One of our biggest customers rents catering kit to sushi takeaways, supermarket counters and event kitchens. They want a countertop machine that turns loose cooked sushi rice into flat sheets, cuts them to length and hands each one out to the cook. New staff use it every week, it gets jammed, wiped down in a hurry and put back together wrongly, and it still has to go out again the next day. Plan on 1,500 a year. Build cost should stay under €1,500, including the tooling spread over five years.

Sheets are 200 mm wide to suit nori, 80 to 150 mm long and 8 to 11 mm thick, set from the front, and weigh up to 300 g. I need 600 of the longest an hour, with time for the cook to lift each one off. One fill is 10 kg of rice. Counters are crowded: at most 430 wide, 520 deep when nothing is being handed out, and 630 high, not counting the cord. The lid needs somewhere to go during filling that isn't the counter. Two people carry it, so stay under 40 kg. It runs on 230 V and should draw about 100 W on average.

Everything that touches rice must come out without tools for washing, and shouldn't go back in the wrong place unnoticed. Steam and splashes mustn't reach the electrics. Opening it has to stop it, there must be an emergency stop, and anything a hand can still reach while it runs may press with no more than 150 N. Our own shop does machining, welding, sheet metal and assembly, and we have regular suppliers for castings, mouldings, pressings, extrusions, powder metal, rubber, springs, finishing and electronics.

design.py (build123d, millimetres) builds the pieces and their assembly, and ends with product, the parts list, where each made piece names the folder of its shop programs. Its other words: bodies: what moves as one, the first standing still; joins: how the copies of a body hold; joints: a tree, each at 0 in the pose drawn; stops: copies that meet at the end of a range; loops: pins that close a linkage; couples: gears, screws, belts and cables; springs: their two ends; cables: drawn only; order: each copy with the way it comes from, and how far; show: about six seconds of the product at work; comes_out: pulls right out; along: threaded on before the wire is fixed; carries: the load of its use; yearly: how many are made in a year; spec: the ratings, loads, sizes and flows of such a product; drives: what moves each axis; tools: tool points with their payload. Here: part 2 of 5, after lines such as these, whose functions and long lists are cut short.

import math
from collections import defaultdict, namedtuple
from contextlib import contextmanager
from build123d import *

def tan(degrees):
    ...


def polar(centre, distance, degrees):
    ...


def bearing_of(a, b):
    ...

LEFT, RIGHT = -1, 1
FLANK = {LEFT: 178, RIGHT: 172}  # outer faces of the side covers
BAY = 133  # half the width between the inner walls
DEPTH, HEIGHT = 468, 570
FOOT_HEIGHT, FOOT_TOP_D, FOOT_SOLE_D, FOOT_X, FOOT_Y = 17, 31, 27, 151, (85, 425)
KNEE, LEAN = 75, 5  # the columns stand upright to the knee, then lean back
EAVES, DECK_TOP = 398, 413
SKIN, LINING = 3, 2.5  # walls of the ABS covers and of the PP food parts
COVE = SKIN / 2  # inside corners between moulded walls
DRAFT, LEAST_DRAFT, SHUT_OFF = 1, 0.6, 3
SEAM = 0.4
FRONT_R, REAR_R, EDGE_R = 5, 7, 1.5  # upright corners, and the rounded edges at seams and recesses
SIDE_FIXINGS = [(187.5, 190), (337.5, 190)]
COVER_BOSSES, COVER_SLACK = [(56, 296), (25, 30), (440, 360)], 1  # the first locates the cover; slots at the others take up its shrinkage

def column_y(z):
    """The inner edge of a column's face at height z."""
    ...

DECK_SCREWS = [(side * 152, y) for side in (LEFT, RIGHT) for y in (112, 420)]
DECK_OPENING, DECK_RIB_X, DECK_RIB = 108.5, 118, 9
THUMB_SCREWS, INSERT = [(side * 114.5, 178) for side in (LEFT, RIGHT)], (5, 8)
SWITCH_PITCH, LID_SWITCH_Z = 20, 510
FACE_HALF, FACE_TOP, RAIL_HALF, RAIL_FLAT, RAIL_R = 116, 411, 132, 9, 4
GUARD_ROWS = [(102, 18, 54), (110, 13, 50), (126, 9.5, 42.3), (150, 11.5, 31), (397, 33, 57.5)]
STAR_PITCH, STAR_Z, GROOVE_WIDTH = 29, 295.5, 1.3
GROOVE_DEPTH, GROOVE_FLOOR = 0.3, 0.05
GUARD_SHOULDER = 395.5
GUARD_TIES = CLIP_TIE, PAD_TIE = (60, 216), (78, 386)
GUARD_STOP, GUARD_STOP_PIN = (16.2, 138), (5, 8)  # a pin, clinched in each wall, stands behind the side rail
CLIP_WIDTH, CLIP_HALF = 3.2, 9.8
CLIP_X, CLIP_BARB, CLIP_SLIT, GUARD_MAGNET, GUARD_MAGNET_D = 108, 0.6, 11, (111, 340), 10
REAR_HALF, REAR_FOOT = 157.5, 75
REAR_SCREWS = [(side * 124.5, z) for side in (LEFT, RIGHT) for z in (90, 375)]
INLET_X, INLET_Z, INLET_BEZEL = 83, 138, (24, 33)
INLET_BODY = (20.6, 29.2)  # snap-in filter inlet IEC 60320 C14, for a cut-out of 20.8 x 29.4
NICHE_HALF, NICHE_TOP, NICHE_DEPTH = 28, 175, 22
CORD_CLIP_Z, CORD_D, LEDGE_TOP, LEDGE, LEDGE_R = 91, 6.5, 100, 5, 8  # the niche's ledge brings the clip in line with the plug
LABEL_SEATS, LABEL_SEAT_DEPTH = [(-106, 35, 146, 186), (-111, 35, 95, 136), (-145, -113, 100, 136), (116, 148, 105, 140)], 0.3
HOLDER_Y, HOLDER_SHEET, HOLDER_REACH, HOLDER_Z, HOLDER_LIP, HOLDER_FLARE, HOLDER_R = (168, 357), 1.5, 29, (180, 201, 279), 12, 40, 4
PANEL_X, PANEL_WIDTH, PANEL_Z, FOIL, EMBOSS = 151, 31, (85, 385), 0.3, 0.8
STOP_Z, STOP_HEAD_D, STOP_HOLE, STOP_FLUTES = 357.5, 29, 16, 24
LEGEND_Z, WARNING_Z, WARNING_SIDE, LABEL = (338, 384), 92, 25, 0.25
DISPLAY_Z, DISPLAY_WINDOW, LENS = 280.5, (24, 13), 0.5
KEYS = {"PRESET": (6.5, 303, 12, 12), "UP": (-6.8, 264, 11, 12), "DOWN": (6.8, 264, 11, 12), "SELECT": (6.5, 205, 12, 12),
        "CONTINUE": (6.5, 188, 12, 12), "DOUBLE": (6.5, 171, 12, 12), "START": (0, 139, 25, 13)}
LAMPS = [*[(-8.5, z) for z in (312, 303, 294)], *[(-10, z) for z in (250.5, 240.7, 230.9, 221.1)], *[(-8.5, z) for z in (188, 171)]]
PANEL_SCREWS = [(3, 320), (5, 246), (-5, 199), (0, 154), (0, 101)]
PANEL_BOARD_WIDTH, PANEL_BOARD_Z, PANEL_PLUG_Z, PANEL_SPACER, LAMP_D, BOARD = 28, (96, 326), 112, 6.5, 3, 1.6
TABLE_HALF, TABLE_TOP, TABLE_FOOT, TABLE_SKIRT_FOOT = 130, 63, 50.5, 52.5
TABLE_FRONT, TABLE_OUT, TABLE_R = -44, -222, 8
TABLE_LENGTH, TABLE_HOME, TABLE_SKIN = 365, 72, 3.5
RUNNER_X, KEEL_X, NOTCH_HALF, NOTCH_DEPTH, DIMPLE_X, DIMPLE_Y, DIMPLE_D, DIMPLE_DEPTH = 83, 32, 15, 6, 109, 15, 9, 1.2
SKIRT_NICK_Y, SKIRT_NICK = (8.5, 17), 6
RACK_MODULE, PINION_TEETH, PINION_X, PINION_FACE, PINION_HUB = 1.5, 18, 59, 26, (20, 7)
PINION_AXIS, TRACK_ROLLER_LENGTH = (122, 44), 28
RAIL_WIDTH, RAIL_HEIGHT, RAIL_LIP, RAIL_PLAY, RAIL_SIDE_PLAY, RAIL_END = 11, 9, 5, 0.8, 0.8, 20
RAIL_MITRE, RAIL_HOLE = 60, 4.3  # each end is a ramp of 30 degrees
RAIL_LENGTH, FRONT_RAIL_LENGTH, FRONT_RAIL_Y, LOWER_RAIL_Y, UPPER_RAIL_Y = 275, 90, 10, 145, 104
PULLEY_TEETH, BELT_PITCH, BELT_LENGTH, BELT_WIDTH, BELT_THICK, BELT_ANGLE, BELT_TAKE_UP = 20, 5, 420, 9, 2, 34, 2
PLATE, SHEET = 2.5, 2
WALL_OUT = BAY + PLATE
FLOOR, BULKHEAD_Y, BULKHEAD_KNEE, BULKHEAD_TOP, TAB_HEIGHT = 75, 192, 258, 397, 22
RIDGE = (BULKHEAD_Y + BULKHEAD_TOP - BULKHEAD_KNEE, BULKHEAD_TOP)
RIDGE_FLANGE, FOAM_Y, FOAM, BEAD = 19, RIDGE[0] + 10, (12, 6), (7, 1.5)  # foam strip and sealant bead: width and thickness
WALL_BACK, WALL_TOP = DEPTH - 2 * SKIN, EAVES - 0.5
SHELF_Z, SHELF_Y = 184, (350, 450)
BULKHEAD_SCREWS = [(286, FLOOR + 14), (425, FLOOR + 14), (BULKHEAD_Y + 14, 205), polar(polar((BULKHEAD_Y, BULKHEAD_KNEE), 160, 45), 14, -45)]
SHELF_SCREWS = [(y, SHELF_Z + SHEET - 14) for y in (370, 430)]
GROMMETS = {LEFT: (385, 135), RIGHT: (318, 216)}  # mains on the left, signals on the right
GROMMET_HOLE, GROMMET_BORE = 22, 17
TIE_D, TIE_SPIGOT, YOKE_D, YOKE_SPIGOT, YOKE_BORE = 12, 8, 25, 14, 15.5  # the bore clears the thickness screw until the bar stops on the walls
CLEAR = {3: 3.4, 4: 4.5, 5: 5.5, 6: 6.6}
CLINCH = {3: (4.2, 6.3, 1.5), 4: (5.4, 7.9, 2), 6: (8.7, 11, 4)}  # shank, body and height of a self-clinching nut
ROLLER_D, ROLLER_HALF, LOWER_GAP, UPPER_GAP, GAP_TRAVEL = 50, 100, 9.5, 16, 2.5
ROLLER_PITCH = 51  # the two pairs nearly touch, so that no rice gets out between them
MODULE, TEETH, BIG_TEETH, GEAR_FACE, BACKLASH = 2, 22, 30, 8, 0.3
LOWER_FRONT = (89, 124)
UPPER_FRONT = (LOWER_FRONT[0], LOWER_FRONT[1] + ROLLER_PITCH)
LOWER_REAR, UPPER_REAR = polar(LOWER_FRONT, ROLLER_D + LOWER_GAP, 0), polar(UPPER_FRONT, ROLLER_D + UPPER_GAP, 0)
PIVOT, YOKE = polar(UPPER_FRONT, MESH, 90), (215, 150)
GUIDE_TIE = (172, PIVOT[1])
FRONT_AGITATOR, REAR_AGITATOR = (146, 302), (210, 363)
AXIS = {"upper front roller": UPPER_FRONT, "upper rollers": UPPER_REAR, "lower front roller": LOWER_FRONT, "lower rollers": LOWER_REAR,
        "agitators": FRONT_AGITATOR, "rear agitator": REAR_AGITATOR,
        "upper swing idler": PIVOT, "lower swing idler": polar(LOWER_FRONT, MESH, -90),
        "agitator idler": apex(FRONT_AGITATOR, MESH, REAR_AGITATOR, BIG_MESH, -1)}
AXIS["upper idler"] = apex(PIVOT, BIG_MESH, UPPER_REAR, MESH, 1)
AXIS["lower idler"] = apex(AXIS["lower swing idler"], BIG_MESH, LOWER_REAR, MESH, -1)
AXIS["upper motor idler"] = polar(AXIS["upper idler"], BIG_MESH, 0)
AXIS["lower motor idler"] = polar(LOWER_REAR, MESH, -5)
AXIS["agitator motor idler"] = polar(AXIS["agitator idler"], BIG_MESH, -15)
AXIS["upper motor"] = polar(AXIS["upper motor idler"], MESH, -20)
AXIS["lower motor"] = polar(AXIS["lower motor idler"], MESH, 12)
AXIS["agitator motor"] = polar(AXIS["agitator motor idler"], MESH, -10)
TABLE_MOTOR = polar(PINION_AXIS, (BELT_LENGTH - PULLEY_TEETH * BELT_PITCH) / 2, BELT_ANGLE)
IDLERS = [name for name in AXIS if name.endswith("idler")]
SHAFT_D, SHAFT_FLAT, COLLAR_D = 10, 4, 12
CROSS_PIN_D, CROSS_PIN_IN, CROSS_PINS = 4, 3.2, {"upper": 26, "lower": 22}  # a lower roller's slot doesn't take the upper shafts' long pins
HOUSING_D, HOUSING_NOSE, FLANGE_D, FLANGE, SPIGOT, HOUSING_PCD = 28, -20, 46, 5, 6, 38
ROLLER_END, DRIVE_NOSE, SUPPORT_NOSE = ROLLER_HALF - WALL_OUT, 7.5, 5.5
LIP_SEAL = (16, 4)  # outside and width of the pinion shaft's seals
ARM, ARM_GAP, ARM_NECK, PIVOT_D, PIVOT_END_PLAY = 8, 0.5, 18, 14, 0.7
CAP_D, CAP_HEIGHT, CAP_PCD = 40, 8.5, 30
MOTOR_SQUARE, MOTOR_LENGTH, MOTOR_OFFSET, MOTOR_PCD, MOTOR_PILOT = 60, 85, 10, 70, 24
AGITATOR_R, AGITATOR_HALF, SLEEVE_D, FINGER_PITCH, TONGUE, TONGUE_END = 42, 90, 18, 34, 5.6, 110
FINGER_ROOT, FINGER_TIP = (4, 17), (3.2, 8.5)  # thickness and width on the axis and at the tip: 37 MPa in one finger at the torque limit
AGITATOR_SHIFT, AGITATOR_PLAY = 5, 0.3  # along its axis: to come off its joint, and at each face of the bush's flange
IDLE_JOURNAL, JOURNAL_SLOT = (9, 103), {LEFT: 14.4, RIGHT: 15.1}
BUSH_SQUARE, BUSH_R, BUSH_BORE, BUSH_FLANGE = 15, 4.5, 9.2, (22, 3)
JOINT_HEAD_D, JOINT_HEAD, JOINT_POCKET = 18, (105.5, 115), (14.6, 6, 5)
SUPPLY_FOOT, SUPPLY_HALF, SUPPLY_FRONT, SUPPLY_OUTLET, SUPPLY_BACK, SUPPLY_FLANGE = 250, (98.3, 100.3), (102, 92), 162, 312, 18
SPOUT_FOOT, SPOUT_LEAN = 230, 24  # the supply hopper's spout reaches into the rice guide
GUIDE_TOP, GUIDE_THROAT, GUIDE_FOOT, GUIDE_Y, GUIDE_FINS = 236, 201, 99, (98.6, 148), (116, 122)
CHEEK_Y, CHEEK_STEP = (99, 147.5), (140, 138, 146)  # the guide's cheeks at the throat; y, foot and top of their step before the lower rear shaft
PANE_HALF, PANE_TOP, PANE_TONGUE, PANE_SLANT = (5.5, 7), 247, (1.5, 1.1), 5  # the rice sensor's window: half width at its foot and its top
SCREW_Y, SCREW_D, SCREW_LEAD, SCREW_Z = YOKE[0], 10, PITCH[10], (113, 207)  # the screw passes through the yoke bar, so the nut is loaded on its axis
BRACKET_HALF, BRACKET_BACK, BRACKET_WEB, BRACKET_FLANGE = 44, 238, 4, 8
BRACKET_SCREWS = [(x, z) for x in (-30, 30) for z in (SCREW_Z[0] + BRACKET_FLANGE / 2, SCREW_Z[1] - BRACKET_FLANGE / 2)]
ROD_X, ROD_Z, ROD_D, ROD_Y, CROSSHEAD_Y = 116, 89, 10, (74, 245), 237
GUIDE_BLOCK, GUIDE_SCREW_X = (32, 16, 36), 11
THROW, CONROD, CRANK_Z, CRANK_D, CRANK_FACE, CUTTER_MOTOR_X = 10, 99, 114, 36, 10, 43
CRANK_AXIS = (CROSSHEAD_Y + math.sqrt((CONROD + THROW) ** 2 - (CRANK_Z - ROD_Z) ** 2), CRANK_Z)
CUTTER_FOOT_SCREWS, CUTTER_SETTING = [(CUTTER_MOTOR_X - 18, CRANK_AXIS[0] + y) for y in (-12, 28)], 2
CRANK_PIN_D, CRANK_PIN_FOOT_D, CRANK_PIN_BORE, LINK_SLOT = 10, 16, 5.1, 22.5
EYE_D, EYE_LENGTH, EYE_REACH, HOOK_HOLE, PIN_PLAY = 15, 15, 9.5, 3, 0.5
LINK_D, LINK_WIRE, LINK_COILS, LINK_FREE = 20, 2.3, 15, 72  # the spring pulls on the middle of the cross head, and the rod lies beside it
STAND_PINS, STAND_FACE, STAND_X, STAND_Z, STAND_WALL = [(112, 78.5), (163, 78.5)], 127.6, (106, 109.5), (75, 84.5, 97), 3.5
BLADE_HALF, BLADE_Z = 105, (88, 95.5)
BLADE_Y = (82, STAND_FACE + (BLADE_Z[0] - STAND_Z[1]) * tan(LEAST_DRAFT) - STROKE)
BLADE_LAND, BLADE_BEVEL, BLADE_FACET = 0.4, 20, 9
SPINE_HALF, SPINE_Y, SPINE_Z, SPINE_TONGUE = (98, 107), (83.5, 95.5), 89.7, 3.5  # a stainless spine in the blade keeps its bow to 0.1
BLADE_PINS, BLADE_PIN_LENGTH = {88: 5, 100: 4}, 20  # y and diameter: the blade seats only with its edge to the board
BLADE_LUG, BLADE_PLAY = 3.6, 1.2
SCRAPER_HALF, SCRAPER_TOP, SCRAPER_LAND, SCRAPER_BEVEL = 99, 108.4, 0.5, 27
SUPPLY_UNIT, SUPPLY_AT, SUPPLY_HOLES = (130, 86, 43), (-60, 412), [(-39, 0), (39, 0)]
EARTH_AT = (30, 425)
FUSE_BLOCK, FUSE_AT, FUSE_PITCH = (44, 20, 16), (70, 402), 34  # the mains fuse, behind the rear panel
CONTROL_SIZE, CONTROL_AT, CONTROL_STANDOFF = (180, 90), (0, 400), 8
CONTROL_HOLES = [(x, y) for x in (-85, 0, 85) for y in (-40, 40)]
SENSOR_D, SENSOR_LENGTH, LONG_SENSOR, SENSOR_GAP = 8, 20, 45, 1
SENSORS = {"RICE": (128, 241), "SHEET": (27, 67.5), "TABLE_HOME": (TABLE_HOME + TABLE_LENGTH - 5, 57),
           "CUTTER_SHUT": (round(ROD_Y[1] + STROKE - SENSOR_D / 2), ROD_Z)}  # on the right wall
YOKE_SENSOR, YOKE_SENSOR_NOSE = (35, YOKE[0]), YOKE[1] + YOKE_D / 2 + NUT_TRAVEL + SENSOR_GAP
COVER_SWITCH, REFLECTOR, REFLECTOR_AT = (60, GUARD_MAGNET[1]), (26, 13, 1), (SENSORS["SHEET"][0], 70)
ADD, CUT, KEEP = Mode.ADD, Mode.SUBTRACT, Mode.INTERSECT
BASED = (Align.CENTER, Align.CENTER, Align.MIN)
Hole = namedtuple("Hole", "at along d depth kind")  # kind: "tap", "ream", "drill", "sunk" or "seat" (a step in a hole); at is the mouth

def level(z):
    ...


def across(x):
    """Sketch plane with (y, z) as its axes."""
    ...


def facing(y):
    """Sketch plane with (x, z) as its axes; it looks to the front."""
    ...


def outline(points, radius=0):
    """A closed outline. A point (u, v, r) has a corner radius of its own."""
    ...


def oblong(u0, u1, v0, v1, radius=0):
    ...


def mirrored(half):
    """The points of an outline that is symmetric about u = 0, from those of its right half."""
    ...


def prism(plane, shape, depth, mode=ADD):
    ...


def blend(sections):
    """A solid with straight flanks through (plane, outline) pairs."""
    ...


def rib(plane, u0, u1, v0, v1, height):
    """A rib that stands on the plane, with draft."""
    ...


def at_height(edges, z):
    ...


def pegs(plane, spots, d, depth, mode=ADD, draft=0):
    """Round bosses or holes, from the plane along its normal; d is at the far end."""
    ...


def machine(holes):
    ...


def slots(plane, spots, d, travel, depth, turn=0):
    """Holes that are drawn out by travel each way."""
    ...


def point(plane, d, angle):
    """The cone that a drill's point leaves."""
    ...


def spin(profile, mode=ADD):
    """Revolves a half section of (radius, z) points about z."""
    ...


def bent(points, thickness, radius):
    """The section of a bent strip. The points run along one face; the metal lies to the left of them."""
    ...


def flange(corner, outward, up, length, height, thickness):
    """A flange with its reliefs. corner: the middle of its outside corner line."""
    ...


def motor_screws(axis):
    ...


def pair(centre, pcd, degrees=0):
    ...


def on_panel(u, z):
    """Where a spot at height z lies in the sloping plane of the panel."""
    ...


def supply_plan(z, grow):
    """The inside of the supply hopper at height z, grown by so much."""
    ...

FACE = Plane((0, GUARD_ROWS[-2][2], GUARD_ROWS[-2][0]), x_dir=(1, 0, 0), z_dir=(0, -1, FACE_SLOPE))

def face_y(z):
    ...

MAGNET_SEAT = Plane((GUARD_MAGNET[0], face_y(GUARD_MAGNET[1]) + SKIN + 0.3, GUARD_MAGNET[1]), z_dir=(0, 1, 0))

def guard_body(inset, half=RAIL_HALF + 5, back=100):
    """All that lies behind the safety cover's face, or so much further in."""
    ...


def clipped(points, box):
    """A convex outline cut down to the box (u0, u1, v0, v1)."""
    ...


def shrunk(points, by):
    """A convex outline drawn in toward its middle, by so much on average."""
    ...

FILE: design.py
def hemp_grooves():
    """The V-grooves of the hemp-leaf relief: a net of triangles, each parted into three leaves from its middle."""
    u, v0, v1 = FACE_HALF - COVE - GROOVE_WIDTH / 2, 1.5, (FACE_TOP - FACE.origin.Z) / FACE.y_dir.Z - 1.5
    column, first = STAR_PITCH * math.cos(math.radians(30)), (STAR_Z - FACE.origin.Z) / FACE.y_dir.Z
    flank, border = (GROOVE_WIDTH - GROOVE_FLOOR) / 2, lambda i: [(-u - i, v0 - i), (u + i, v0 - i), (u + i, v1 + i), (-u - i, v1 + i)]
    banks = [(border(GROOVE_FLOOR), border(GROOVE_FLOOR + flank))]  # outlines on the grooves' floor and in the face
    for i in range(-6, 7):
        for j in range(-7, 6):
            star = (i * column, first + (j + i % 2 / 2) * STAR_PITCH)
            for turn in (30, 90, 150):
                for hand in (1, -1):
                    leaf = [star, polar(star, STAR_PITCH, turn), polar(star, STAR_PITCH / math.sqrt(3), turn + hand * 30)]
                    foot = clipped(shrunk(leaf, GROOVE_FLOOR / 2), (-u, u, v0, v1))
                    if len(foot) > 2 and (top := shrunk(foot, flank)):
                        banks.append((foot, top))
    wire = lambda points: Wire.make_polygon(points)
    banks = [([(*p, -GROOVE_DEPTH) for p in foot], [(*p, 0) for p in top]) for foot, top in banks]
    flanks = [Face(wire([foot[k - 1], foot[k], top[k], top[k - 1]])) for foot, top in banks for k in range(len(foot))]
    nets = [Face(wire(banks[0][k]), [wire(bank[k]) for bank in banks[1:]]) for k in (0, 1)]
    return FACE * Solid(Shell([*flanks, *nets])).fix()


def clip_jaw(tie):
    """The opening of a clip that snaps over a cross tie from the front."""
    (y, z), r, throat = tie, TIE_D / 2, TIE_D / 2 - CLIP_BARB
    with BuildSketch() as jaw:
        with Locations(tie):
            Circle(r + 0.05)
        add(outline([(y, z - throat), (y + 3.5, z - throat), (y + 9, z - r - 1), (y + 9, z + r + 1), (y + 3.5, z + throat), (y, z + throat)]))
        add(oblong(y - r - CLIP_SLIT, y, z - throat, z + throat, 1))
        add(oblong(y - r - CLIP_SLIT - 1, y - r - 0.05, z - 1.5, z + 1.5), mode=CUT)
    return jaw.sketch.face()


def make_safety_cover():
    foot, shoulder = GUARD_ROWS[0][0], GUARD_SHOULDER
    edge = lambda g: outline(mirrored([(RAIL_HALF - g, foot + g, 2), (RAIL_HALF - g, shoulder - g, 2), (FACE_HALF - g + 0.8, shoulder - g),
                                       (FACE_HALF - g + 0.8, FACE_TOP - g + 0.8)]))
    with BuildPart() as cover:
        add(guard_body(0))
        add(guard_body(SKIN, RAIL_HALF + 6, 101), mode=CUT)
        add(blend([(facing(0), edge(0)), (facing(70), edge(70 * tan(LEAST_DRAFT)))]), mode=KEEP)
        # Two clips snap over the lower tie, two pads lean on the upper one, and a cup holds the switch's magnet
        for (y, z), half, tip in ((CLIP_TIE, CLIP_HALF, 7), (PAD_TIE, TIE_D / 2, -TIE_D / 2 - 0.1)):
            root = face_y(z + half) + 0.8
            for side in (LEFT, RIGHT):
                add(rib(facing(root), side * CLIP_X - CLIP_WIDTH / 2, side * CLIP_X + CLIP_WIDTH / 2, z - half, z + half, root - y - tip))
        prism(across(-CLIP_X - 2), clip_jaw(CLIP_TIE), 2 * CLIP_X + 4, CUT)
        pegs(MAGNET_SEAT.offset(-1.5), [(0, 0)], GUARD_MAGNET_D + 3.2, GUARD_MAGNET_D + 0.5, draft=DRAFT)
        pegs(MAGNET_SEAT, [(0, 0)], GUARD_MAGNET_D + 0.3, GUARD_MAGNET_D, CUT, -LEAST_DRAFT)
        add(hemp_grooves(), mode=CUT)
    return cover.part


def cord_niche(grow):
    def plan(y, i):
        half, top = NICHE_HALF + grow - i, NICHE_TOP + grow - i
        return facing(y), outline([(INLET_X - half, REAR_FOOT - 9 + i), (INLET_X + half, REAR_FOOT - 9 + i), (INLET_X + half, top - 12, 12 + grow - i),
                                   (INLET_X, top, 20 + grow - i), (INLET_X - half, top - 12, 12 + grow - i)])
    face, top = DEPTH - NICHE_DEPTH + LEDGE - grow, LEDGE_TOP - 0.8 * grow
    ledge = outline([(face - 20, 0), (face, 0), (face, top - 1), (face - 20, top + 3)])
    with BuildPart() as niche:
        add(blend([plan(DEPTH, 0), plan(DEPTH - NICHE_DEPTH - grow, 4)]))
        prism(across(0), ledge, 2 * INLET_X, CUT)
        fillet(niche.edges().filter_by(lambda edge: abs(edge.center().Z - top) < 3 and abs(edge.center().X - INLET_X) > 10), LEDGE_R + 0.8 * grow)
        fillet(niche.faces().sort_by(Axis.Y)[0].edges(), COVE + grow / 2)
        fillet(niche.edges().filter_by_position(Axis.Y, face - 0.01, face + 0.01).sort_by(Axis.Z)[1:], COVE)
    return niche.part


def make_rear_panel():
    inside = facing(DEPTH - SKIN)
    with BuildPart() as panel:
        prism(facing(DEPTH), outline(mirrored([(REAR_HALF, REAR_FOOT, 4.6), (REAR_HALF, EAVES - SEAM)])), SKIN)
        add(cord_niche(SKIN))
        root = lambda edge: abs(edge.center().Y - DEPTH + SKIN) < 0.01 and edge.center().Z > REAR_FOOT + 1
        fillet(panel.edges(Select.NEW).filter_by(root), COVE)
        add(cord_niche(0), mode=CUT)
        prism(across(-200), outline([(DEPTH + 1, REAR_FOOT), (DEPTH - SKIN, REAR_FOOT), (DEPTH - 40, REAR_FOOT + 0.5), (DEPTH - 40, 0),
                                     (DEPTH + 1, 0)]), 400, CUT)
        mouth = lambda edge: abs(edge.center().X - INLET_X) < NICHE_HALF + 1 and REAR_FOOT + 1 < edge.center().Z < NICHE_TOP + 1
        fillet(panel.faces().sort_by(Axis.Y)[-1].edges().filter_by(mouth), 2 * EDGE_R)
        pegs(inside, REAR_SCREWS, 16, DEPTH - SKIN - WALL_BACK, draft=5)
        pegs(facing(DEPTH), REAR_SCREWS, 11, SKIN + 0.2, CUT, 15)
        pegs(facing(DEPTH), REAR_SCREWS, CLEAR[4], 10, CUT)
        for z in (200, 270, 340):  # ribs
            add(rib(inside, -110, 110, z - 0.9, z + 0.9, 7))
        w, h = INLET_BODY
        prism(facing(DEPTH), oblong(INLET_X - w / 2 - 0.1, INLET_X + w / 2 + 0.1, INLET_Z - h / 2 - 0.1, INLET_Z + h / 2 + 0.1, 1), NICHE_DEPTH + 5, CUT)
        for seat in LABEL_SEATS:
            prism(facing(DEPTH), oblong(*seat, 1.5), LABEL_SEAT_DEPTH, CUT)
        floor = facing(DEPTH - NICHE_DEPTH + LEDGE)
        pegs(floor.offset(SKIN), [(INLET_X + 12, CORD_CLIP_Z)], 6.5, 7, draft=DRAFT)
        pegs(floor, [(INLET_X + 12, CORD_CLIP_Z)], 2.3, 12, CUT)
    return panel.part


def make_lid_holder():
    x, (z0, z1, z2) = -FLANK[LEFT], HOLDER_Z
    path = [(x, z0), (x, z1 + HOLDER_SHEET), (x - HOLDER_REACH + HOLDER_SHEET, z1 + HOLDER_SHEET), (x - HOLDER_REACH + HOLDER_SHEET, z2)]
    with BuildPart() as holder:
        prism(facing(HOLDER_Y[1]), bent([*path, polar(path[-1], HOLDER_LIP, 90 + HOLDER_FLARE)], HOLDER_SHEET, HOLDER_SHEET), HOLDER_Y[1] - HOLDER_Y[0])
        fillet(holder.edges().filter_by(GeomType.LINE).filter_by(lambda edge: abs(edge.length - HOLDER_SHEET) < 0.001), HOLDER_R)
        pegs(across(x - HOLDER_SHEET), SIDE_FIXINGS, CLEAR[4], HOLDER_SHEET, CUT)
    return holder.part


# ================================================================ Operating panel, drawn in its own plane
def key_pads(grow, foot, top):
    pad = lambda w, h, i: oblong(-w / 2 + i, w / 2 - i, -h / 2 + i, h / 2 - i, 2.2 - i)
    return [blend([(level(foot), pad(w, h, -grow)), (level(top), pad(w, h, top - foot - grow))]).moved(Pos(*on_panel(u, z))) for u, z, w, h in KEYS.values()]


def panel_strip(width, heights, radius):
    return oblong(-width / 2, width / 2, *[on_panel(0, z)[1] for z in heights], radius)


def window(grow):
    w, h = DISPLAY_WINDOW
    return oblong(-w / 2 - grow, w / 2 + grow, -h / 2 - grow, h / 2 + grow, 1.5).moved(Pos(*on_panel(0, DISPLAY_Z)))


def flat_foil():
    with BuildPart() as foil:
        prism(Plane.XY, panel_strip(PANEL_WIDTH, PANEL_Z, 3), FOIL)
        prism(Plane.XY, window(0), FOIL, CUT)
        pegs(Plane.XY, [on_panel(*lamp) for lamp in LAMPS], LAMP_D + 0.2, FOIL, CUT)
        pegs(Plane.XY, [on_panel(0, STOP_Z)], STOP_HOLE + 0.5, FOIL, CUT)
    return foil.part


def make_key_foil():
    with BuildPart() as foil:
        add(flat_foil())
        add(key_pads(FOIL * tan(22.5), FOIL, FOIL + EMBOSS))
        add(key_pads(0, 0, EMBOSS), mode=CUT)
    return foil.part


def make_stop_plate():
    with BuildPart() as plate:
        prism(Plane.XY, panel_strip(PANEL_WIDTH, LEGEND_Z, 2.5), FOIL)
        pegs(Plane.XY, [on_panel(0, STOP_Z)], STOP_HOLE + 0.5, FOIL, CUT)
    return plate.part


def make_warning_label():
    v = on_panel(0, WARNING_Z)[1]
    with BuildPart() as label:
        prism(Plane.XY, outline(mirrored([(WARNING_SIDE / 2, v), (0, v + WARNING_SIDE / 2 * tan(60))]), 1), LABEL)
    return label.part


def make_display_lens():
    with BuildPart() as lens:
        prism(Plane.XY, window(0.8), LENS)
    return lens.part


def make_panel_board():
    with BuildPart() as board:
        prism(Plane.XY, panel_strip(PANEL_BOARD_WIDTH, PANEL_BOARD_Z, 0), BOARD)
        pegs(Plane.XY, [on_panel(*spot) for spot in PANEL_SCREWS], 3.2, BOARD, CUT)
    return board.part


def make_control_board():
    with BuildPart() as board:
        Box(*CONTROL_SIZE, BOARD, align=BASED)
        pegs(Plane.XY, CONTROL_HOLES, 3.2, BOARD, CUT)
    return board.part


# ================================================================ Table
RACK_LINE = PINION_AXIS[1] + RACK_MODULE * PINION_TEETH / 2
RACK_PITCH = math.pi * RACK_MODULE


def sag_radius(half_chord, depth):
    return (half_chord ** 2 + depth ** 2) / (2 * depth)


def table_plan(inset):
    """The table's outline; y counts from its front edge."""
    i = inset
    with BuildSketch() as plan:
        add(oblong(-TABLE_HALF + i, TABLE_HALF - i, i, TABLE_LENGTH - i, TABLE_R - i))
        radius = sag_radius(NOTCH_HALF, NOTCH_DEPTH)
        with Locations((0, NOTCH_DEPTH - radius)):
            Circle(radius + i, mode=CUT)
    return plan.sketch.face()


def table_body(inset, foot=TABLE_FOOT):
    return blend([(level(foot), table_plan(inset)), (level(TABLE_TOP - inset), table_plan(inset + 0.15))])


def rack():
    root, tip = TABLE_TOP - TABLE_SKIN, RACK_LINE - RACK_MODULE
    half = lambda z: RACK_PITCH / 4 - 0.1 + (z - RACK_LINE) * tan(20)
    gap = PINION_AXIS[0] - TABLE_FRONT  # a gap between two teeth lies over the pinion
    teeth = [y for k in range(-80, 80) if 8 < (y := gap + (k + 0.5) * RACK_PITCH) < TABLE_LENGTH - 3]
    points = [p for y in teeth for p in ((y - half(root), root), (y - half(tip), tip), (y + half(tip), tip), (y + half(root), root))]
    return outline([*points, (points[-1][0], root + 1), (points[0][0], root + 1)])


def table_reliefs():
    """What is taken from the skirt: its front between the runners, a nick behind each corner, and its back between the runners, where the pinions come in."""
    front = outline([(-RUNNER_X - 2, TABLE_FOOT - 1), (-RUNNER_X + 3, TABLE_SKIRT_FOOT),
                     *[p for x in (-KEEL_X, KEEL_X) for p in ((x - 4, TABLE_SKIRT_FOOT), (x - 1, TABLE_FOOT), (x + 1, TABLE_FOOT), (x + 4, TABLE_SKIRT_FOOT))],
                     (RUNNER_X - 3, TABLE_SKIRT_FOOT), (RUNNER_X + 2, TABLE_FOOT - 1)])
    back = outline(mirrored([(RUNNER_X + 0.5, TABLE_FOOT - 1), (RUNNER_X, TABLE_TOP - TABLE_SKIN)]))
    (y0, y1), foot = SKIRT_NICK_Y, TABLE_FOOT - 1
    nick = outline([(y0, foot), (y1 + 1, foot), (y0 + 0.6, TABLE_FOOT + SKIRT_NICK)])
    return [Solid.extrude(facing(-1) * front, (0, NOTCH_DEPTH + 6, 0)), Solid.extrude(facing(TABLE_LENGTH - 6) * back, (0, 7, 0)),
            *[Solid.extrude(across(side * (TABLE_HALF - SKIN - 1)) * nick, (side * (SKIN + 2), 0, 0)) for side in (LEFT, RIGHT)]]


def make_table():
    under = level(TABLE_TOP - TABLE_SKIN)
    with BuildPart() as table:
        add(table_body(0))
        fillet(table.faces().sort_by(Axis.Z)[-1].edges(), 1)
        add(blend([(level(TABLE_FOOT - 1), table_plan(SKIN)), (under, table_plan(SKIN + 0.15))]), mode=CUT)
        add(table_reliefs(), mode=CUT)
        depth = TABLE_FOOT - under.origin.Z
        for side in (LEFT, RIGHT):
            for x in (KEEL_X, RUNNER_X + 2, TABLE_HALF - 8):
                add(rib(under, side * x - 1.2, side * x + 1.2, 2, TABLE_LENGTH - 2, depth))
            add(rib(under, side * 8 - 1.2, side * 8 + 1.2, NOTCH_DEPTH + 1, TABLE_LENGTH - 2, RACK_LINE + 0.1 - under.origin.Z))  # track for the roller
            for y in range(60, TABLE_LENGTH - 30, 60):
                add(rib(under, *sorted((side * (RUNNER_X + 2), side * (TABLE_HALF - 2))), y - 1, y + 1, depth + 1))
            prism(across(side * PINION_X - PINION_FACE / 2 + 1), rack(), PINION_FACE - 2)
        # Two dished seats for the pick-up plate's studs
        dish = sag_radius(DIMPLE_D / 2, DIMPLE_DEPTH)
        with Locations(level(TABLE_TOP - DIMPLE_DEPTH + dish)), Locations(*pair((0, DIMPLE_Y), 2 * DIMPLE_X)):
            Sphere(dish, mode=CUT)
    return table.part


def rail_section():
    """v: from the wall into the bay. The table runs on u = 0, and its edge along the lip."""
    lip = BAY - TABLE_HALF - RAIL_SIDE_PLAY
    return [(RAIL_LIP, 0), (RAIL_LIP, lip), (0, lip), (0, RAIL_WIDTH), (-RAIL_HEIGHT, RAIL_WIDTH), (-RAIL_HEIGHT, 0)]


def rail_holes(length):
    stations = (RAIL_END, length / 2, length - RAIL_END) if length > 100 else (RAIL_END, length - RAIL_END)
    return [Hole((-RAIL_HEIGHT / 2, RAIL_WIDTH, z), (0, -1, 0), RAIL_HOLE, RAIL_WIDTH, "drill") for z in stations]


def rail(length):
    ramp = (RAIL_HEIGHT + RAIL_LIP) * tan(RAIL_MITRE)
    with BuildPart() as part:
        prism(Plane.XY, outline(rail_section()), length)
        prism(facing(RAIL_WIDTH), outline([(-RAIL_HEIGHT, 0), (RAIL_LIP, ramp), (RAIL_LIP, length - ramp), (-RAIL_HEIGHT, length)]), RAIL_WIDTH, KEEP)
        machine(rail_holes(length))
    return part.part


def make_table_rail():
    return rail(RAIL_LENGTH)


def make_front_rail():
    return rail(FRONT_RAIL_LENGTH)


# ================================================================ Food parts
def supply_body(grow, past=0):
    knee = SUPPLY_FOOT + SUPPLY_BACK - SUPPLY_OUTLET
    return blend([supply_plan(z, grow) for z in (SPOUT_FOOT - past, SUPPLY_FOOT, knee, DECK_TOP + LINING + past)])


def open_slot(axis, width, way, radius):
    """A slot whose end has corners of this radius, open upward (1) or downward (-1)."""
    (y, z), r, run = axis, width / 2, 130
    with BuildSketch() as slot:
        with Locations(axis):
            Circle(r) if radius == r else RectangleRounded(width, width, radius)
        start = z - way * (r - radius)
        add(outline([(y - r, start), (y + r, start), (y + r + run * tan(SHUT_OFF), start + way * run), (y - r - run * tan(SHUT_OFF), start + way * run)]))
    return slot.sketch.face()


def journal_slots(way, reach):
    return [Solid.extrude(across(side * 80) * open_slot(axis, JOURNAL_SLOT[side], way, radius), (side * (reach - 80), 0, 0))
            for side, radius in ((LEFT, JOURNAL_SLOT[LEFT] / 2), (RIGHT, BUSH_R)) for axis in (FRONT_AGITATOR, REAR_AGITATOR)]


def pane_seat():
    """A keystone in the spout's right wall, with a tongue round its sides and top."""
    (foot, top), (reach, thick) = PANE_HALF, PANE_TONGUE
    with BuildPart() as seat:
        for grow, inner in ((0, 0), (reach, (LINING - thick) / 2)):
            keystone = outline(mirrored([(foot + grow, SPOUT_FOOT), (top + grow, PANE_TOP + grow, 2 + grow)])).moved(Pos(SENSORS["RICE"][0], 0))
            add(Solid.extrude(across(80) * keystone, (30, 0, 0)) & supply_body(LINING - inner).cut(supply_body(inner, 1)))
    return seat.part


def make_sensor_pane():
    """Flush inside. Its outer face is slanted, so that it doesn't throw the sensor's light back."""
    (y, z), half = SENSORS["RICE"], SENSOR_D / 2
    outer, top = retainer_half(z + half) + LINING, z + half + 0.5
    ramp = outline([(outer, top), (outer - (top - SPOUT_FOOT + 1) * tan(PANE_SLANT), SPOUT_FOOT - 1), (outer + 1, SPOUT_FOOT - 1), (outer + 1, top)])
    with BuildPart() as pane:
        add(pane_seat())
        prism(facing(y + half), ramp, SENSOR_D, CUT)
    return pane.part


def rim_plan(grow):
    half, front = SUPPLY_HALF[1] + grow, SUPPLY_FRONT[1] - grow
    return oblong(-half, half, front, SUPPLY_BACK + grow, 6 + grow / 2)


def make_supply_hopper():
    with BuildPart() as hopper:
        add(supply_body(LINING))
        prism(level(DECK_TOP), rim_plan(SUPPLY_FLANGE + LINING), LINING)
        for side in (LEFT, RIGHT):  # these centre it in the deck
            for y0, y1 in ((100, 130), (240, 300)):
                add(rib(level(DECK_TOP), *sorted((side * (DECK_OPENING - 2.3), side * (DECK_OPENING - 0.3))), y0, y1, -6))
        add(supply_body(0, 1), mode=CUT)
        add([*journal_slots(1, TONGUE_END), pane_seat()], mode=CUT)
        pegs(level(DECK_TOP), THUMB_SCREWS, CLEAR[4], LINING, CUT)
    return hopper.part


RETAINER_SEAT = DECK_TOP + LINING


def retainer_half(z):
    return SUPPLY_HALF[0] + (SUPPLY_HALF[1] - SUPPLY_HALF[0]) * (z - SUPPLY_FOOT) / (DECK_TOP - SUPPLY_FOOT)

def retainer_body(grow, past=0):
    def plan(z):
        half = retainer_half(z) + grow
        return level(z), oblong(-half, half, SUPPLY_FRONT[1] - grow + (DECK_TOP - z) * tan(3.6), SUPPLY_BACK + grow - (DECK_TOP - z) * tan(2), 6.5 + grow / 2)
    return blend([plan(FRONT_AGITATOR[1] - 20 - past), plan(RETAINER_SEAT + LINING + past)])


def retainer_side():
    """The retainer seen from the side: a short collar, and a cheek that reaches down over both journals."""
    (y1, z1), (y2, z2), collar = FRONT_AGITATOR, REAR_AGITATOR, DECK_TOP - 8
    return outline([(60, 430), (60, collar), (y1 - 28, collar), (y1 - 20, z1 - 10, 4), (y1 + 20, z1 - 10, 4), (y2 - 24, z2 - 10), (y2 + 20, z2 - 10, 4),
                    (y2 + 28, collar), (340, collar), (340, 430)])


def thrust_rib(axis):
    """On the right cheek, behind a bush's flange: it keeps the agitator's tongue in its joint."""
    (y, z), top = axis, DECK_TOP - 11
    wall = lambda z: retainer_half(z) - 0.4 - LINING
    foot = z + JOURNAL_SLOT[RIGHT] / 2 + 0.2
    return blend([(level(foot), oblong(AGITATOR_HALF + BUSH_FLANGE[1] + 2 * AGITATOR_PLAY, wall(foot) + 1, y - 1.5, y + 1.5)),
                  (level(top), oblong(wall(top) - 0.4, wall(top) + 1, y - 0.5, y + 0.5))])


def make_agitator_retainer():
    with BuildPart() as retainer:
        add(retainer_body(-0.4))
        prism(level(RETAINER_SEAT), rim_plan(SUPPLY_FLANGE + LINING), LINING)
        add(retainer_body(-0.4 - LINING, 1), mode=CUT)
        prism(across(-BAY), retainer_side(), 2 * BAY, KEEP)
        add(journal_slots(-1, BAY), mode=CUT)
        for axis in (FRONT_AGITATOR, REAR_AGITATOR):
            add(thrust_rib(axis))
        pegs(level(RETAINER_SEAT), THUMB_SCREWS, CLEAR[4], LINING, CUT)
    return retainer.part


CORE_HOLES = [Hole((COLLAR_D / 2, 0, z), (-1, 0, 0), 4, COLLAR_D, "drill") for z in (k * FINGER_PITCH for k in (-2.25, -0.75, 0.75, 2.25))]
CORE_PROFILE = [(0, -IDLE_JOURNAL[1]), (IDLE_JOURNAL[0] / 2 - 0.5, -IDLE_JOURNAL[1]), (IDLE_JOURNAL[0] / 2, 0.5 - IDLE_JOURNAL[1]),
                (IDLE_JOURNAL[0] / 2, -AGITATOR_HALF), (COLLAR_D / 2, -AGITATOR_HALF), (COLLAR_D / 2, TONGUE_END - 0.5),
                (COLLAR_D / 2 - 0.5, TONGUE_END), (0, TONGUE_END)]


def make_agitator_core():
    with BuildPart() as core:
        spin(CORE_PROFILE)
        for side in (LEFT, RIGHT):
            prism(level(JOINT_HEAD[0] - 0.5), oblong(*sorted((side * TONGUE / 2, side * COLLAR_D)), -COLLAR_D, COLLAR_D), 10, CUT)
        machine(CORE_HOLES)
    return core.part


def make_agitator_comb():
    """Four rows of fingers on a sleeve; the rows that stand along x lie between those along y."""
    with BuildPart() as comb:
        Cylinder(SLEEVE_D / 2, 2 * AGITATOR_HALF)
        for k in range(-5, 6):
            z, turn = k * FINGER_PITCH / 2, 90 * (k % 2)
            for way in (turn, turn + 180):
                ahead = Vector(*polar((0, 0), 1, way), 0)
                foot = Plane((0, 0, z), x_dir=(0, 0, 1), z_dir=ahead)
                lozenge = lambda t, w: outline([(-t / 2, 0), (-t / 2 + 0.15, -w / 2), (t / 2 - 0.15, -w / 2), (t / 2, 0), (t / 2 - 0.15, w / 2),
                                                (-t / 2 + 0.15, w / 2)])
                add(blend([(foot, lozenge(*FINGER_ROOT)), (foot.offset(AGITATOR_R), lozenge(*FINGER_TIP))]))
        Cylinder(COLLAR_D / 2, 2 * AGITATOR_HALF, mode=CUT)
        for hole in CORE_HOLES:  # the melt runs through the core and keys the sleeve to it
            pegs(Plane(Vector(hole.at) + Vector(1, 0, 0), z_dir=hole.along), [(0, 0)], hole.d, COLLAR_D + 2)
    return comb.part


def make_agitator_bush():
    """The wearing part of the idle journal. It lies square in the hopper's slot, and comes off with the agitator for washing."""
    (flange_d, flange_top), length = BUSH_FLANGE, IDLE_JOURNAL[1] - AGITATOR_HALF - AGITATOR_PLAY
    square = lambda i: oblong(-BUSH_SQUARE / 2 + i, BUSH_SQUARE / 2 - i, -BUSH_SQUARE / 2 + i, BUSH_SQUARE / 2 - i, BUSH_R - i)
    with BuildPart() as bush:
        pegs(Plane.XY, [(0, 0)], flange_d, flange_top, draft=DRAFT)
        add(blend([(level(flange_top), square(0)), (level(length), square((length - flange_top) * tan(LEAST_DRAFT)))]))
        pegs(Plane.XY, [(0, 0)], BUSH_BORE, length, CUT, LEAST_DRAFT)  # it bears at its narrow end, in the hopper's wall
        point(Plane.XY, BUSH_BORE + 1.2, 90)
    return bush.part


FLUTES = {"upper": (12, 2.5), "lower": (24, 1)}  # number and depth
ROLLER_SKIM, SOCKET_D, SOCKET_FLOOR = 0.4, SHAFT_D + 0.1, ROLLER_HALF - DRIVE_NOSE - 1  # the extruded crests are turned true with the sockets
ROLLER_SOCKET = [(SOCKET_D / 2 + 0.5, ROLLER_HALF), (SOCKET_D / 2, ROLLER_HALF - 0.5), (SOCKET_D / 2, SOCKET_FLOOR), (0, SOCKET_FLOOR)]
ROLLER_PROFILE = [(ROLLER_D / 2, -ROLLER_HALF), (ROLLER_D / 2, ROLLER_HALF), *ROLLER_SOCKET, *[(r, -z) for r, z in ROLLER_SOCKET[::-1]]]


def roller_section(which):
    (count, depth), crest = FLUTES[which], ROLLER_D / 2 + ROLLER_SKIM
    return [polar((0, 0), r, (k + f) * 360 / count) for k in range(count)
            for f, r in ((-0.1, crest), (0.1, crest), (0.35, ROLLER_D / 2 - depth), (0.65, ROLLER_D / 2 - depth))]


def drive_slot(which):
    """Length, width and depth of the slot for the driving pin."""
    return CROSS_PINS[which] + 2.5, CROSS_PIN_D + 0.2, CROSS_PIN_IN + CROSS_PIN_D / 2 + 0.8


def roller(which):
    """Solid, with a socket in each end; the driven one is slotted."""
    length, width, depth = drive_slot(which)
    with BuildPart() as part:
        prism(level(-ROLLER_HALF), outline(roller_section(which)), 2 * ROLLER_HALF)
        spin(ROLLER_PROFILE, KEEP)
        slots(level(ROLLER_HALF - depth), [(0, 0)], width, (length - width) / 2, depth)
    return part.part


def make_upper_roller():
    return roller("upper")


def make_lower_roller():
    return roller("lower")


def guide_body(grow, past=0):
    def plan(z):
        flare, lean = 14 * max(z - GUIDE_THROAT, 0) / (GUIDE_TOP - GUIDE_THROAT), (z - GUIDE_THROAT) * tan(LEAST_DRAFT) + grow
        half = ROLLER_HALF + 0.8 + (z - GUIDE_FOOT) * tan(LEAST_DRAFT) + grow
        return level(z), oblong(-half, half, GUIDE_Y[0] - lean, GUIDE_Y[1] + flare + lean, 1.5 + grow)
    return blend([plan(GUIDE_FOOT - past), plan(GUIDE_THROAT), plan(GUIDE_TOP + past)])


def guide_side():
    """The guide seen from the side: the chute, and a cheek that fills the room between the rollers' shafts and closes the ends of both nips."""
    throat, (front, back), (step, low, high) = GUIDE_THROAT + 0.5, CHEEK_Y, CHEEK_STEP
    lean = lambda top, z: (top - z) * tan(SHUT_OFF)
    return outline([(60, 260), (60, throat), (front, throat), (front + lean(throat, GUIDE_FOOT), GUIDE_FOOT, 3), (step - lean(low, GUIDE_FOOT), GUIDE_FOOT, 3),
                    (step, low), (back - lean(throat, high), high), (back, throat), (200, throat), (200, 260)])


def guide_fin(side, y):
    """It props a cheek on the wall, behind the lower nip."""
    root, tip, nip = ROLLER_HALF + LINING, BAY - 0.4, LOWER_FRONT[1]
    return blend([(across(side * root), oblong(y - 1.1, y + 1.1, GUIDE_FOOT + 2, GUIDE_THROAT - 1)),
                  (across(side * tip), oblong(y - 0.8, y + 0.8, nip - 12, nip + 14))])


def make_rice_guide():
    seat, r = PIVOT[1] + TIE_D / 2, TIE_D / 2
    with BuildPart() as guide:
        add(guide_body(LINING))
        # Its flange lies on the pivot shaft and a cross tie, and lips hook behind them.
        prism(level(seat), oblong(-ROLLER_HALF - 5, ROLLER_HALF + 5, PIVOT[0] - r - 3, GUIDE_TIE[0] + r + 3, 3), GUIDE_TOP - seat)
        for y in (PIVOT[0] - r - 2.4, GUIDE_TIE[0] + r + 0.4):
            add(rib(level(seat), -ROLLER_HALF, ROLLER_HALF, y, y + 2, -9))
        add(guide_body(0, 1), mode=CUT)
        prism(across(-120), guide_side(), 240, KEEP)
        add([guide_fin(side, y) for side in (LEFT, RIGHT) for y in GUIDE_FINS])
    return guide.part


def pin_notch(axis, d, run, slack=0):
    """Open downward; with slack it is drawn out so far each way."""
    (y, z), r = axis, d / 2 + 0.1
    with BuildSketch() as notch:
        with Locations(axis):
            SlotCenterToCenter(2 * slack, 2 * r) if slack else Circle(r)
        half, foot = r + slack, r + slack + run * tan(4)
        add(outline([(y - half, z), (y + half, z), (y + foot, z - run), (y - foot, z - run)]))
    return notch.sketch.face()


NOTCH_END = ROD_X + ROD_D / 2 - BLADE_PIN_LENGTH - BLADE_PLAY


def blade_notches():
    return [Solid.extrude(across(side * NOTCH_END) * pin_notch((y, ROD_Z), d, 6), (side * 30, 0, 0)) for side in (LEFT, RIGHT) for y, d in BLADE_PINS.items()]


def stand_notches():
    """The front pins locate the board; the rear ones only carry it."""
    return [Solid.extrude(across(-140) * pin_notch(pin, 5, 5, slack), (280, 0, 0)) for pin, slack in zip(STAND_PINS, (0, 1))]


def make_blade_spine():
    """The mould holds it by its two tongues."""
    (half, end), (y0, y1) = SPINE_HALF, SPINE_Y
    with BuildPart() as spine:
        prism(level(SPINE_Z), outline(mirrored([(half, y0), (half, y1 - SPINE_TONGUE), (end, y1 - SPINE_TONGUE, 0), (end, y1, 0)]), 1), PLATE)
    return spine.part


def make_blade():
    (y0, y1), (z0, z1), lug = BLADE_Y, BLADE_Z, BLADE_HALF - BLADE_LUG
    heel, rise = y1 - BLADE_FACET, z0 + BLADE_LAND + BLADE_FACET * tan(BLADE_BEVEL)
    with BuildPart() as blade:
        # The edge is bevelled from above, and stands 1 before the lugs.
        prism(across(-lug - 0.5), outline([(y0, z0), (y1, z0), (y1, z0 + BLADE_LAND), (heel, rise), (heel - (z1 - rise), z1, 2), (y0 + 0.2, z1, 1)]),
              2 * lug + 1)
        for side in (LEFT, RIGHT):
            x0, x1 = sorted((side * lug, side * BLADE_HALF))
            add(rib(level(z0), x0, x1, y0, y1 - 1, z1 - z0))
            add(rib(level(z0), x0, x1, y0, y1 - 1, -2))
            y, d = max(BLADE_PINS.items())  # a pad roofs the end of the rear notch
            add(rib(level(z0), *sorted((side * (NOTCH_END - 1.5), side * (lug + 1))), y - d / 2 - 1.8, y + d / 2 + 1.8, ROD_Z + d / 2 + 1.8 - z0))
        add([*blade_notches(), make_blade_spine()], mode=CUT)
    return blade.part


def make_cutting_board():
    (x0, x1), (z0, z1, z2), middle = STAND_X, STAND_Z, level(STAND_Z[1])
    front, back = STAND_PINS[0][0] - 8, STAND_PINS[1][0] + 8
    with BuildPart() as board:
        for z in (z0, z2):
            add(rib(middle, -x0 - 1, x0 + 1, STAND_FACE, STAND_FACE + STAND_WALL, z - z1))
        # A deck at the blade's height, with a rib under its back, takes the cut to the pins.
        add(rib(middle, -x1, x1, STAND_FACE + 1, back, STAND_WALL))
        add(rib(middle, -x0 - 1, x0 + 1, back - 3, back, z0 - z1))
        for side in (LEFT, RIGHT):
            add(rib(middle, *sorted((side * x0, side * x1)), front, back, z0 - z1))
        within = lambda edge: abs(edge.center().X) < x0 + 0.5 and STAND_FACE + 1 < edge.center().Y < back - 2
        fillet(board.edges().filter_by(within).filter_by_position(Axis.Z, z0 + 1, z1 + STAND_WALL + 0.1), COVE)
        fillet(at_height(board.edges(), z1 + STAND_WALL).sort_by(Axis.Y)[-1], 2 * COVE)
        # These two ribs end 1 under the rear roller, which so keeps the board on its pins.
        for side in (LEFT, RIGHT):
            add(rib(middle, side * 85 - 1.2, side * 85 + 1.2, STAND_FACE + 1, STAND_FACE + 19.5, LOWER_REAR[1] - ROLLER_D / 2 - 1 - z1))
        # The scraper's edge stands 0.5 off that roller, and its back is bevelled away from it.
        add(rib(middle, -SCRAPER_HALF, SCRAPER_HALF, STAND_FACE, STAND_FACE + STAND_WALL, SCRAPER_TOP - z1))
        edge = STAND_FACE + (SCRAPER_TOP - z1) * tan(LEAST_DRAFT) + SCRAPER_LAND
        prism(across(-x0), outline([(edge, SCRAPER_TOP), (edge + 6 * tan(SCRAPER_BEVEL), SCRAPER_TOP - 6), (edge + 6, SCRAPER_TOP)]), 2 * x0, CUT)
        add(stand_notches(), mode=CUT)
    return board.part


# ================================================================ Sheet metal
# length, front end, running face, and the way in which its body lies from that face
RAILS = [(FRONT_RAIL_LENGTH, FRONT_RAIL_Y, TABLE_FOOT - 0.05, -1), (RAIL_LENGTH, LOWER_RAIL_Y, TABLE_FOOT - 0.05, -1),
         (RAIL_LENGTH, UPPER_RAIL_Y, TABLE_TOP + RAIL_PLAY, 1)]
RAIL_SCREWS = [(y + hole.at[2], z + way * RAIL_HEIGHT / 2) for length, y, z, way in RAILS for hole in rail_holes(length)]
POSTS = [AXIS[name] for name in IDLERS if AXIS[name] != PIVOT]
WALL_GAP, DECK_TAB = 0.6, 44  # between a wall's edges and its cover; length of the tabs under the deck
WALL_FOOT_LENGTH, WALL_FOOT_X = DEPTH - 26, {side: FLANK[side] - SKIN - 1 for side in (LEFT, RIGHT)}  # the flange by which the machine is lifted
EDGE_BREAK = 0.3  # on the sheets' edges that a hand meets
WALL_FRONT = [(column_y(z) + SKIN + WALL_GAP, z) for z in (WALL_TOP, KNEE, FOOT_HEIGHT + WALL_GAP)]


def wall_holes(side):
    """Centre and diameter of the round holes that are cut in an inner wall."""
    fixed = [UPPER_REAR, LOWER_REAR] + [FRONT_AGITATOR, REAR_AGITATOR] * (side == LEFT)
    motors = [AXIS[name] for name in AXIS if name.endswith("motor")] * (side == LEFT)
    holes = {HOUSING_D + 0.2: fixed, MOTOR_PILOT + 0.2: motors, GROMMET_HOLE: [GROMMETS[side]], YOKE_D + 8: [YOKE],
             SHAFT_D + 0.1: [PIVOT], TIE_SPIGOT + 0.2: [GUIDE_TIE, *GUARD_TIES], 5.1: STAND_PINS, GUARD_STOP_PIN[0]: [GUARD_STOP],
             CLEAR[4]: [*BULKHEAD_SCREWS, *SHELF_SCREWS, *SIDE_FIXINGS, COVER_BOSSES[0], *[q for p in fixed for q in pair(p, HOUSING_PCD)],
                        *[q for p in motors for q in motor_screws(p)]],
             CLINCH[4][0]: [*RAIL_SCREWS, *pair(PINION_AXIS, CAP_PCD)], CLINCH[3][0]: pair(COVER_SWITCH, SWITCH_PITCH) * (side == RIGHT)}
    return [(p, d) for d, centres in holes.items() for p in centres]


def wall_drilling(side):
    """The seat of the pinion shaft's seal; countersinks for the idlers' posts on the left, threads for the sensors on the right."""
    seat = Hole((side * WALL_OUT, *PINION_AXIS), (-side, 0, 0), LIP_SEAL[0], PLATE, "ream")
    if side == LEFT:
        return [seat, *[Hole((-BAY, *p), (-1, 0, 0), CLEAR[4], PLATE, "sunk") for p in POSTS]]
    return [seat, *[Hole((WALL_OUT, *p), (-1, 0, 0), SENSOR_D, PLATE, "tap") for p in SENSORS.values()]]


def own(side, spots):
    return [p for p in spots if p[0] * side > 0]


def inner_wall(side):
    plane = across(min(side * BAY, side * WALL_OUT))
    with BuildPart() as wall:
        prism(plane, outline([*WALL_FRONT, (WALL_BACK + 2, FOOT_HEIGHT + WALL_GAP), (WALL_BACK + 2, WALL_TOP)]), PLATE)
        flange((side * BAY, DEPTH / 2, FOOT_HEIGHT), (0, 0, -1), (side, 0, 0), WALL_FOOT_LENGTH, WALL_FOOT_X[side] - BAY, PLATE)
        for _, y in own(side, DECK_SCREWS):
            flange((side * BAY, y, WALL_TOP), (0, 0, 1), (side, 0, 0), DECK_TAB, 30, PLATE)
        flange((side * WALL_OUT, WALL_BACK, (FLOOR + BULKHEAD_TOP - 5) / 2), (0, 1, 0), (-side, 0, 0), BULKHEAD_TOP - FLOOR - 13, 19, PLATE)
        for centre, d in wall_holes(side):
            pegs(plane, [centre], d, PLATE, CUT)
        slots(plane, [UPPER_FRONT, LOWER_FRONT], HOUSING_D + 1, GAP_TRAVEL + 0.5, PLATE)
        for boss in COVER_BOSSES[1:]:
            slots(plane, [boss], CLEAR[4], COVER_SLACK, PLATE, bearing_of(COVER_BOSSES[0], boss))
        if side == RIGHT:
            slots(plane, [TABLE_MOTOR], MOTOR_PILOT + 0.2, BELT_TAKE_UP, PLATE, BELT_ANGLE)
            slots(plane, motor_screws(TABLE_MOTOR), CLEAR[4], BELT_TAKE_UP, PLATE, BELT_ANGLE)
        pegs(level(FOOT_HEIGHT), [(side * FOOT_X, y) for y in FOOT_Y], CLINCH[6][0], PLATE, CUT)
        pegs(level(WALL_TOP - PLATE), own(side, DECK_SCREWS), CLINCH[4][0], PLATE, CUT)
        pegs(facing(WALL_BACK), own(side, REAR_SCREWS), CLINCH[4][0], PLATE, CUT)
        machine(wall_drilling(side))
    return wall.part


def make_left_wall():
    return inner_wall(LEFT)


def make_right_wall():
    return inner_wall(RIGHT)


SUPPLY_SCREWS = [(SUPPLY_AT[0] + x, SUPPLY_AT[1] + y) for x, y in SUPPLY_HOLES]
FLOOR_BACK = DEPTH - SKIN - SEAM
FLOOR_NOTCH_HALF, FLOOR_NOTCH_DEPTH, FLOOR_NOTCH_R = NICHE_HALF + 4, NICHE_DEPTH - LEDGE, 3  # round the inlet's niche


def make_bulkhead():
    """Floor, front and sloping roof of the dry room, in one sheet."""
    half, knee, front = BAY - 0.2, (BULKHEAD_Y, BULKHEAD_KNEE), facing(BULKHEAD_Y + SHEET)
    with BuildPart() as sheet:
        prism(across(-half), bent([polar(RIDGE, RIDGE_FLANGE, 0), RIDGE, knee, (BULKHEAD_Y, FLOOR), (FLOOR_BACK, FLOOR)], SHEET, SHEET), 2 * half)
        for side in (LEFT, RIGHT):
            for (y, z), up in zip(BULKHEAD_SCREWS, (90, 90, 0, -45)):
                flange((side * BAY, *polar((y, z), -14, up)), (side, 0, 0), (0, *polar((0, 0), 1, up)), 26, TAB_HEIGHT, SHEET)
            pegs(across(min(side * BAY, side * (BAY - SHEET))), BULKHEAD_SCREWS, CLINCH[4][0], SHEET, CUT)
        prism(level(FLOOR), oblong(INLET_X - FLOOR_NOTCH_HALF, INLET_X + FLOOR_NOTCH_HALF, FLOOR_BACK - FLOOR_NOTCH_DEPTH, DEPTH + 5, FLOOR_NOTCH_R), SHEET, CUT)
        pegs(front, pair((0, ROD_Z), 2 * ROD_X), ROD_D + 0.6, SHEET, CUT)
        pegs(front, [*BRACKET_SCREWS, *[p for side in (LEFT, RIGHT) for p in pair((side * ROD_X, ROD_Z), 2 * GUIDE_SCREW_X)]], CLEAR[4], SHEET, CUT)
        slots(level(FLOOR), CUTTER_FOOT_SCREWS, CLEAR[4], CUTTER_SETTING, SHEET, 90)
        pegs(level(FLOOR), [EARTH_AT], CLEAR[4], SHEET, CUT)
        pegs(level(FLOOR), [*SUPPLY_SCREWS, *pair(FUSE_AT, FUSE_PITCH)], CLEAR[3], SHEET, CUT)
    return sheet.part


STANDOFF_D = 4.2
BOARD_POSTS = [(CONTROL_AT[0] + x, CONTROL_AT[1] + y) for x, y in CONTROL_HOLES]


def make_board_shelf():
    (y0, y1), top = SHELF_Y, SHELF_Z + SHEET
    with BuildPart() as shelf:
        prism(facing(y1), bent([(BAY, top - TAB_HEIGHT), (BAY, top), (-BAY, top), (-BAY, top - TAB_HEIGHT)], SHEET, SHEET), y1 - y0)
        pegs(across(-BAY), SHELF_SCREWS, CLINCH[4][0], 2 * BAY, CUT)
        pegs(level(SHELF_Z), BOARD_POSTS, STANDOFF_D, SHEET, CUT)
    return shelf.part


SCREW_MOTOR_PITCH, SCREW_MOTOR_D, SCREW_MOTOR_LENGTH, SCREW_MOTOR_PILOT, SCREW_MOTOR_FLANGE = 42, 28, 55, 15, 3.5
BRACKET_HOLES = [*[Hole((*p, z), (0, 0, way), d, BRACKET_FLANGE, kind) for z, way, pitch in zip(SCREW_Z, (1, -1), (CAP_PCD, SCREW_MOTOR_PITCH))
                   for p, d, kind in [((0, SCREW_Y), SCREW_MOTOR_PILOT, "ream"), *[(p, 4, "tap") for p in pair((0, SCREW_Y), pitch)]]],
                 Hole((*YOKE_SENSOR, SCREW_Z[1]), (0, 0, -1), SENSOR_D, BRACKET_FLANGE, "tap"),
                 *[Hole((x, BULKHEAD_Y + SHEET, z), (0, 1, 0), 4, 13, "tap") for x, z in BRACKET_SCREWS]]


def bracket_section(stock=0):
    """A channel, with so much stock on the seats of bearing cap and motor."""
    y, (z0, z1), root = BULKHEAD_Y + SHEET, SCREW_Z, 1.5
    leg = lambda z, way: [(y, z - way * stock), (BRACKET_BACK, z - way * stock), (BRACKET_BACK, z + way * BRACKET_FLANGE),
                          (y + BRACKET_WEB + root, z + way * BRACKET_FLANGE), (y + BRACKET_WEB, z + way * (BRACKET_FLANGE + root))]
    return [*leg(z0, 1), *leg(z1, -1)[::-1]]


def make_screw_bracket():
    """An extruded channel whose two seats are milled parallel."""
    with BuildPart() as bracket:
        prism(across(-BRACKET_HALF), outline(bracket_section()), 2 * BRACKET_HALF)
        machine(BRACKET_HOLES)
    return bracket.part


def make_cutter_bracket():
    y, foot, plane = CRANK_AXIS[0] + MOTOR_OFFSET, FLOOR + SHEET, across(CUTTER_MOTOR_X - PLATE)
    with BuildPart() as bracket:
        prism(facing(y + 34), bent([(CUTTER_MOTOR_X - 28, foot), (CUTTER_MOTOR_X, foot), (CUTTER_MOTOR_X, CRANK_Z + 34)], PLATE, PLATE), 68)
        pegs(plane, [CRANK_AXIS], MOTOR_PILOT + 0.2, PLATE, CUT)
        pegs(plane, motor_screws(CRANK_AXIS), CLEAR[4], PLATE, CUT)
        pegs(level(foot), CUTTER_FOOT_SCREWS, CLINCH[4][0], PLATE, CUT)
    return bracket.part


ARM_HOLES = [Hole((*PIVOT, ARM), (0, 0, -1), PIVOT_D, ARM, "ream"), Hole((*YOKE, ARM), (0, 0, -1), YOKE_SPIGOT, ARM, "ream"),
             *[Hole((*p, ARM), (0, 0, -1), CLEAR[4], ARM, "drill") for axis in (UPPER_FRONT, LOWER_FRONT) for p in pair(axis, HOUSING_PCD, 90)]]


def make_swing_arm():
    """Its tail has a neck where it passes between the rear rollers' housings."""
    (y, top), (_, foot), (tail, z), middle = PIVOT, LOWER_FRONT, YOKE, LOWER_FRONT[1] + ROLLER_PITCH / 2
    edge = lambda way: [(y + 22, middle + way * 18, 8), (y + 47, middle + way * ARM_NECK / 2, 20), (y + 84, middle + way * ARM_NECK / 2, 20),
                        (tail - 14, z + way * 15, 20), (tail + 15, z + way * 15, 12)]
    with BuildPart() as arm:
        prism(Plane.XY, outline([(y - 22, foot - 27, 12), (y + 22, foot - 27, 12), *edge(-1), *edge(1)[::-1], (y + 22, UPPER_FRONT[1] + 22, 20),
                                 (y + 14, top + 15, 12), (y - 14, top + 15, 12), (y - 22, UPPER_FRONT[1] + 22, 20)]), ARM)
        pegs(Plane.XY, [UPPER_FRONT, LOWER_FRONT], HOUSING_D + 0.2, ARM, CUT)
        machine(ARM_HOLES)
    return arm.part


CONROD_REAMS = [Hole((CONROD, 0, GEAR_FACE), (0, 0, -1), ROD_D + 0.1, GEAR_FACE, "ream")]


def make_connecting_rod():
    back = -LINK_SLOT - 11
    with BuildPart() as rod:
        prism(Plane.XY, outline([(back, -12, 11), (0, -12, 50), (CONROD + 10, -9.5, 9), (CONROD + 10, 9.5, 9), (0, 12, 50), (back, 12, 11)]), GEAR_FACE)
        slots(Plane.XY, [(-LINK_SLOT / 2, 0)], CRANK_PIN_D + 0.2, LINK_SLOT / 2, GEAR_FACE)
        machine(CONROD_REAMS)
    return rod.part


EYE_FACE, EYE_TONGUE = LINK_D / 2, (EYE_REACH + 4.5, 2)
EYE_BORE = Hole((0, 0, EYE_LENGTH), (0, 0, -1), CRANK_PIN_D, EYE_LENGTH, "ream")
EYE_HOLE = Hole((EYE_REACH, EYE_TONGUE[1], EYE_FACE), (0, -1, 0), HOOK_HOLE, 2 * EYE_TONGUE[1], "drill")


def eye_blank():
    with BuildPart() as eye:
        pegs(Plane.XY, [(0, 0)], EYE_D, EYE_LENGTH)
        prism(Plane.XY, outline(mirrored([(EYE_TONGUE[1], 0), (EYE_TONGUE[1], EYE_TONGUE[0], 1)])).rotate(Axis.Z, -90), EYE_LENGTH)
        fillet(eye.edges().filter_by(Axis.Z).filter_by_position(Axis.X, 1, EYE_D / 2), 0.5)
        machine([EYE_BORE])
    return eye.part
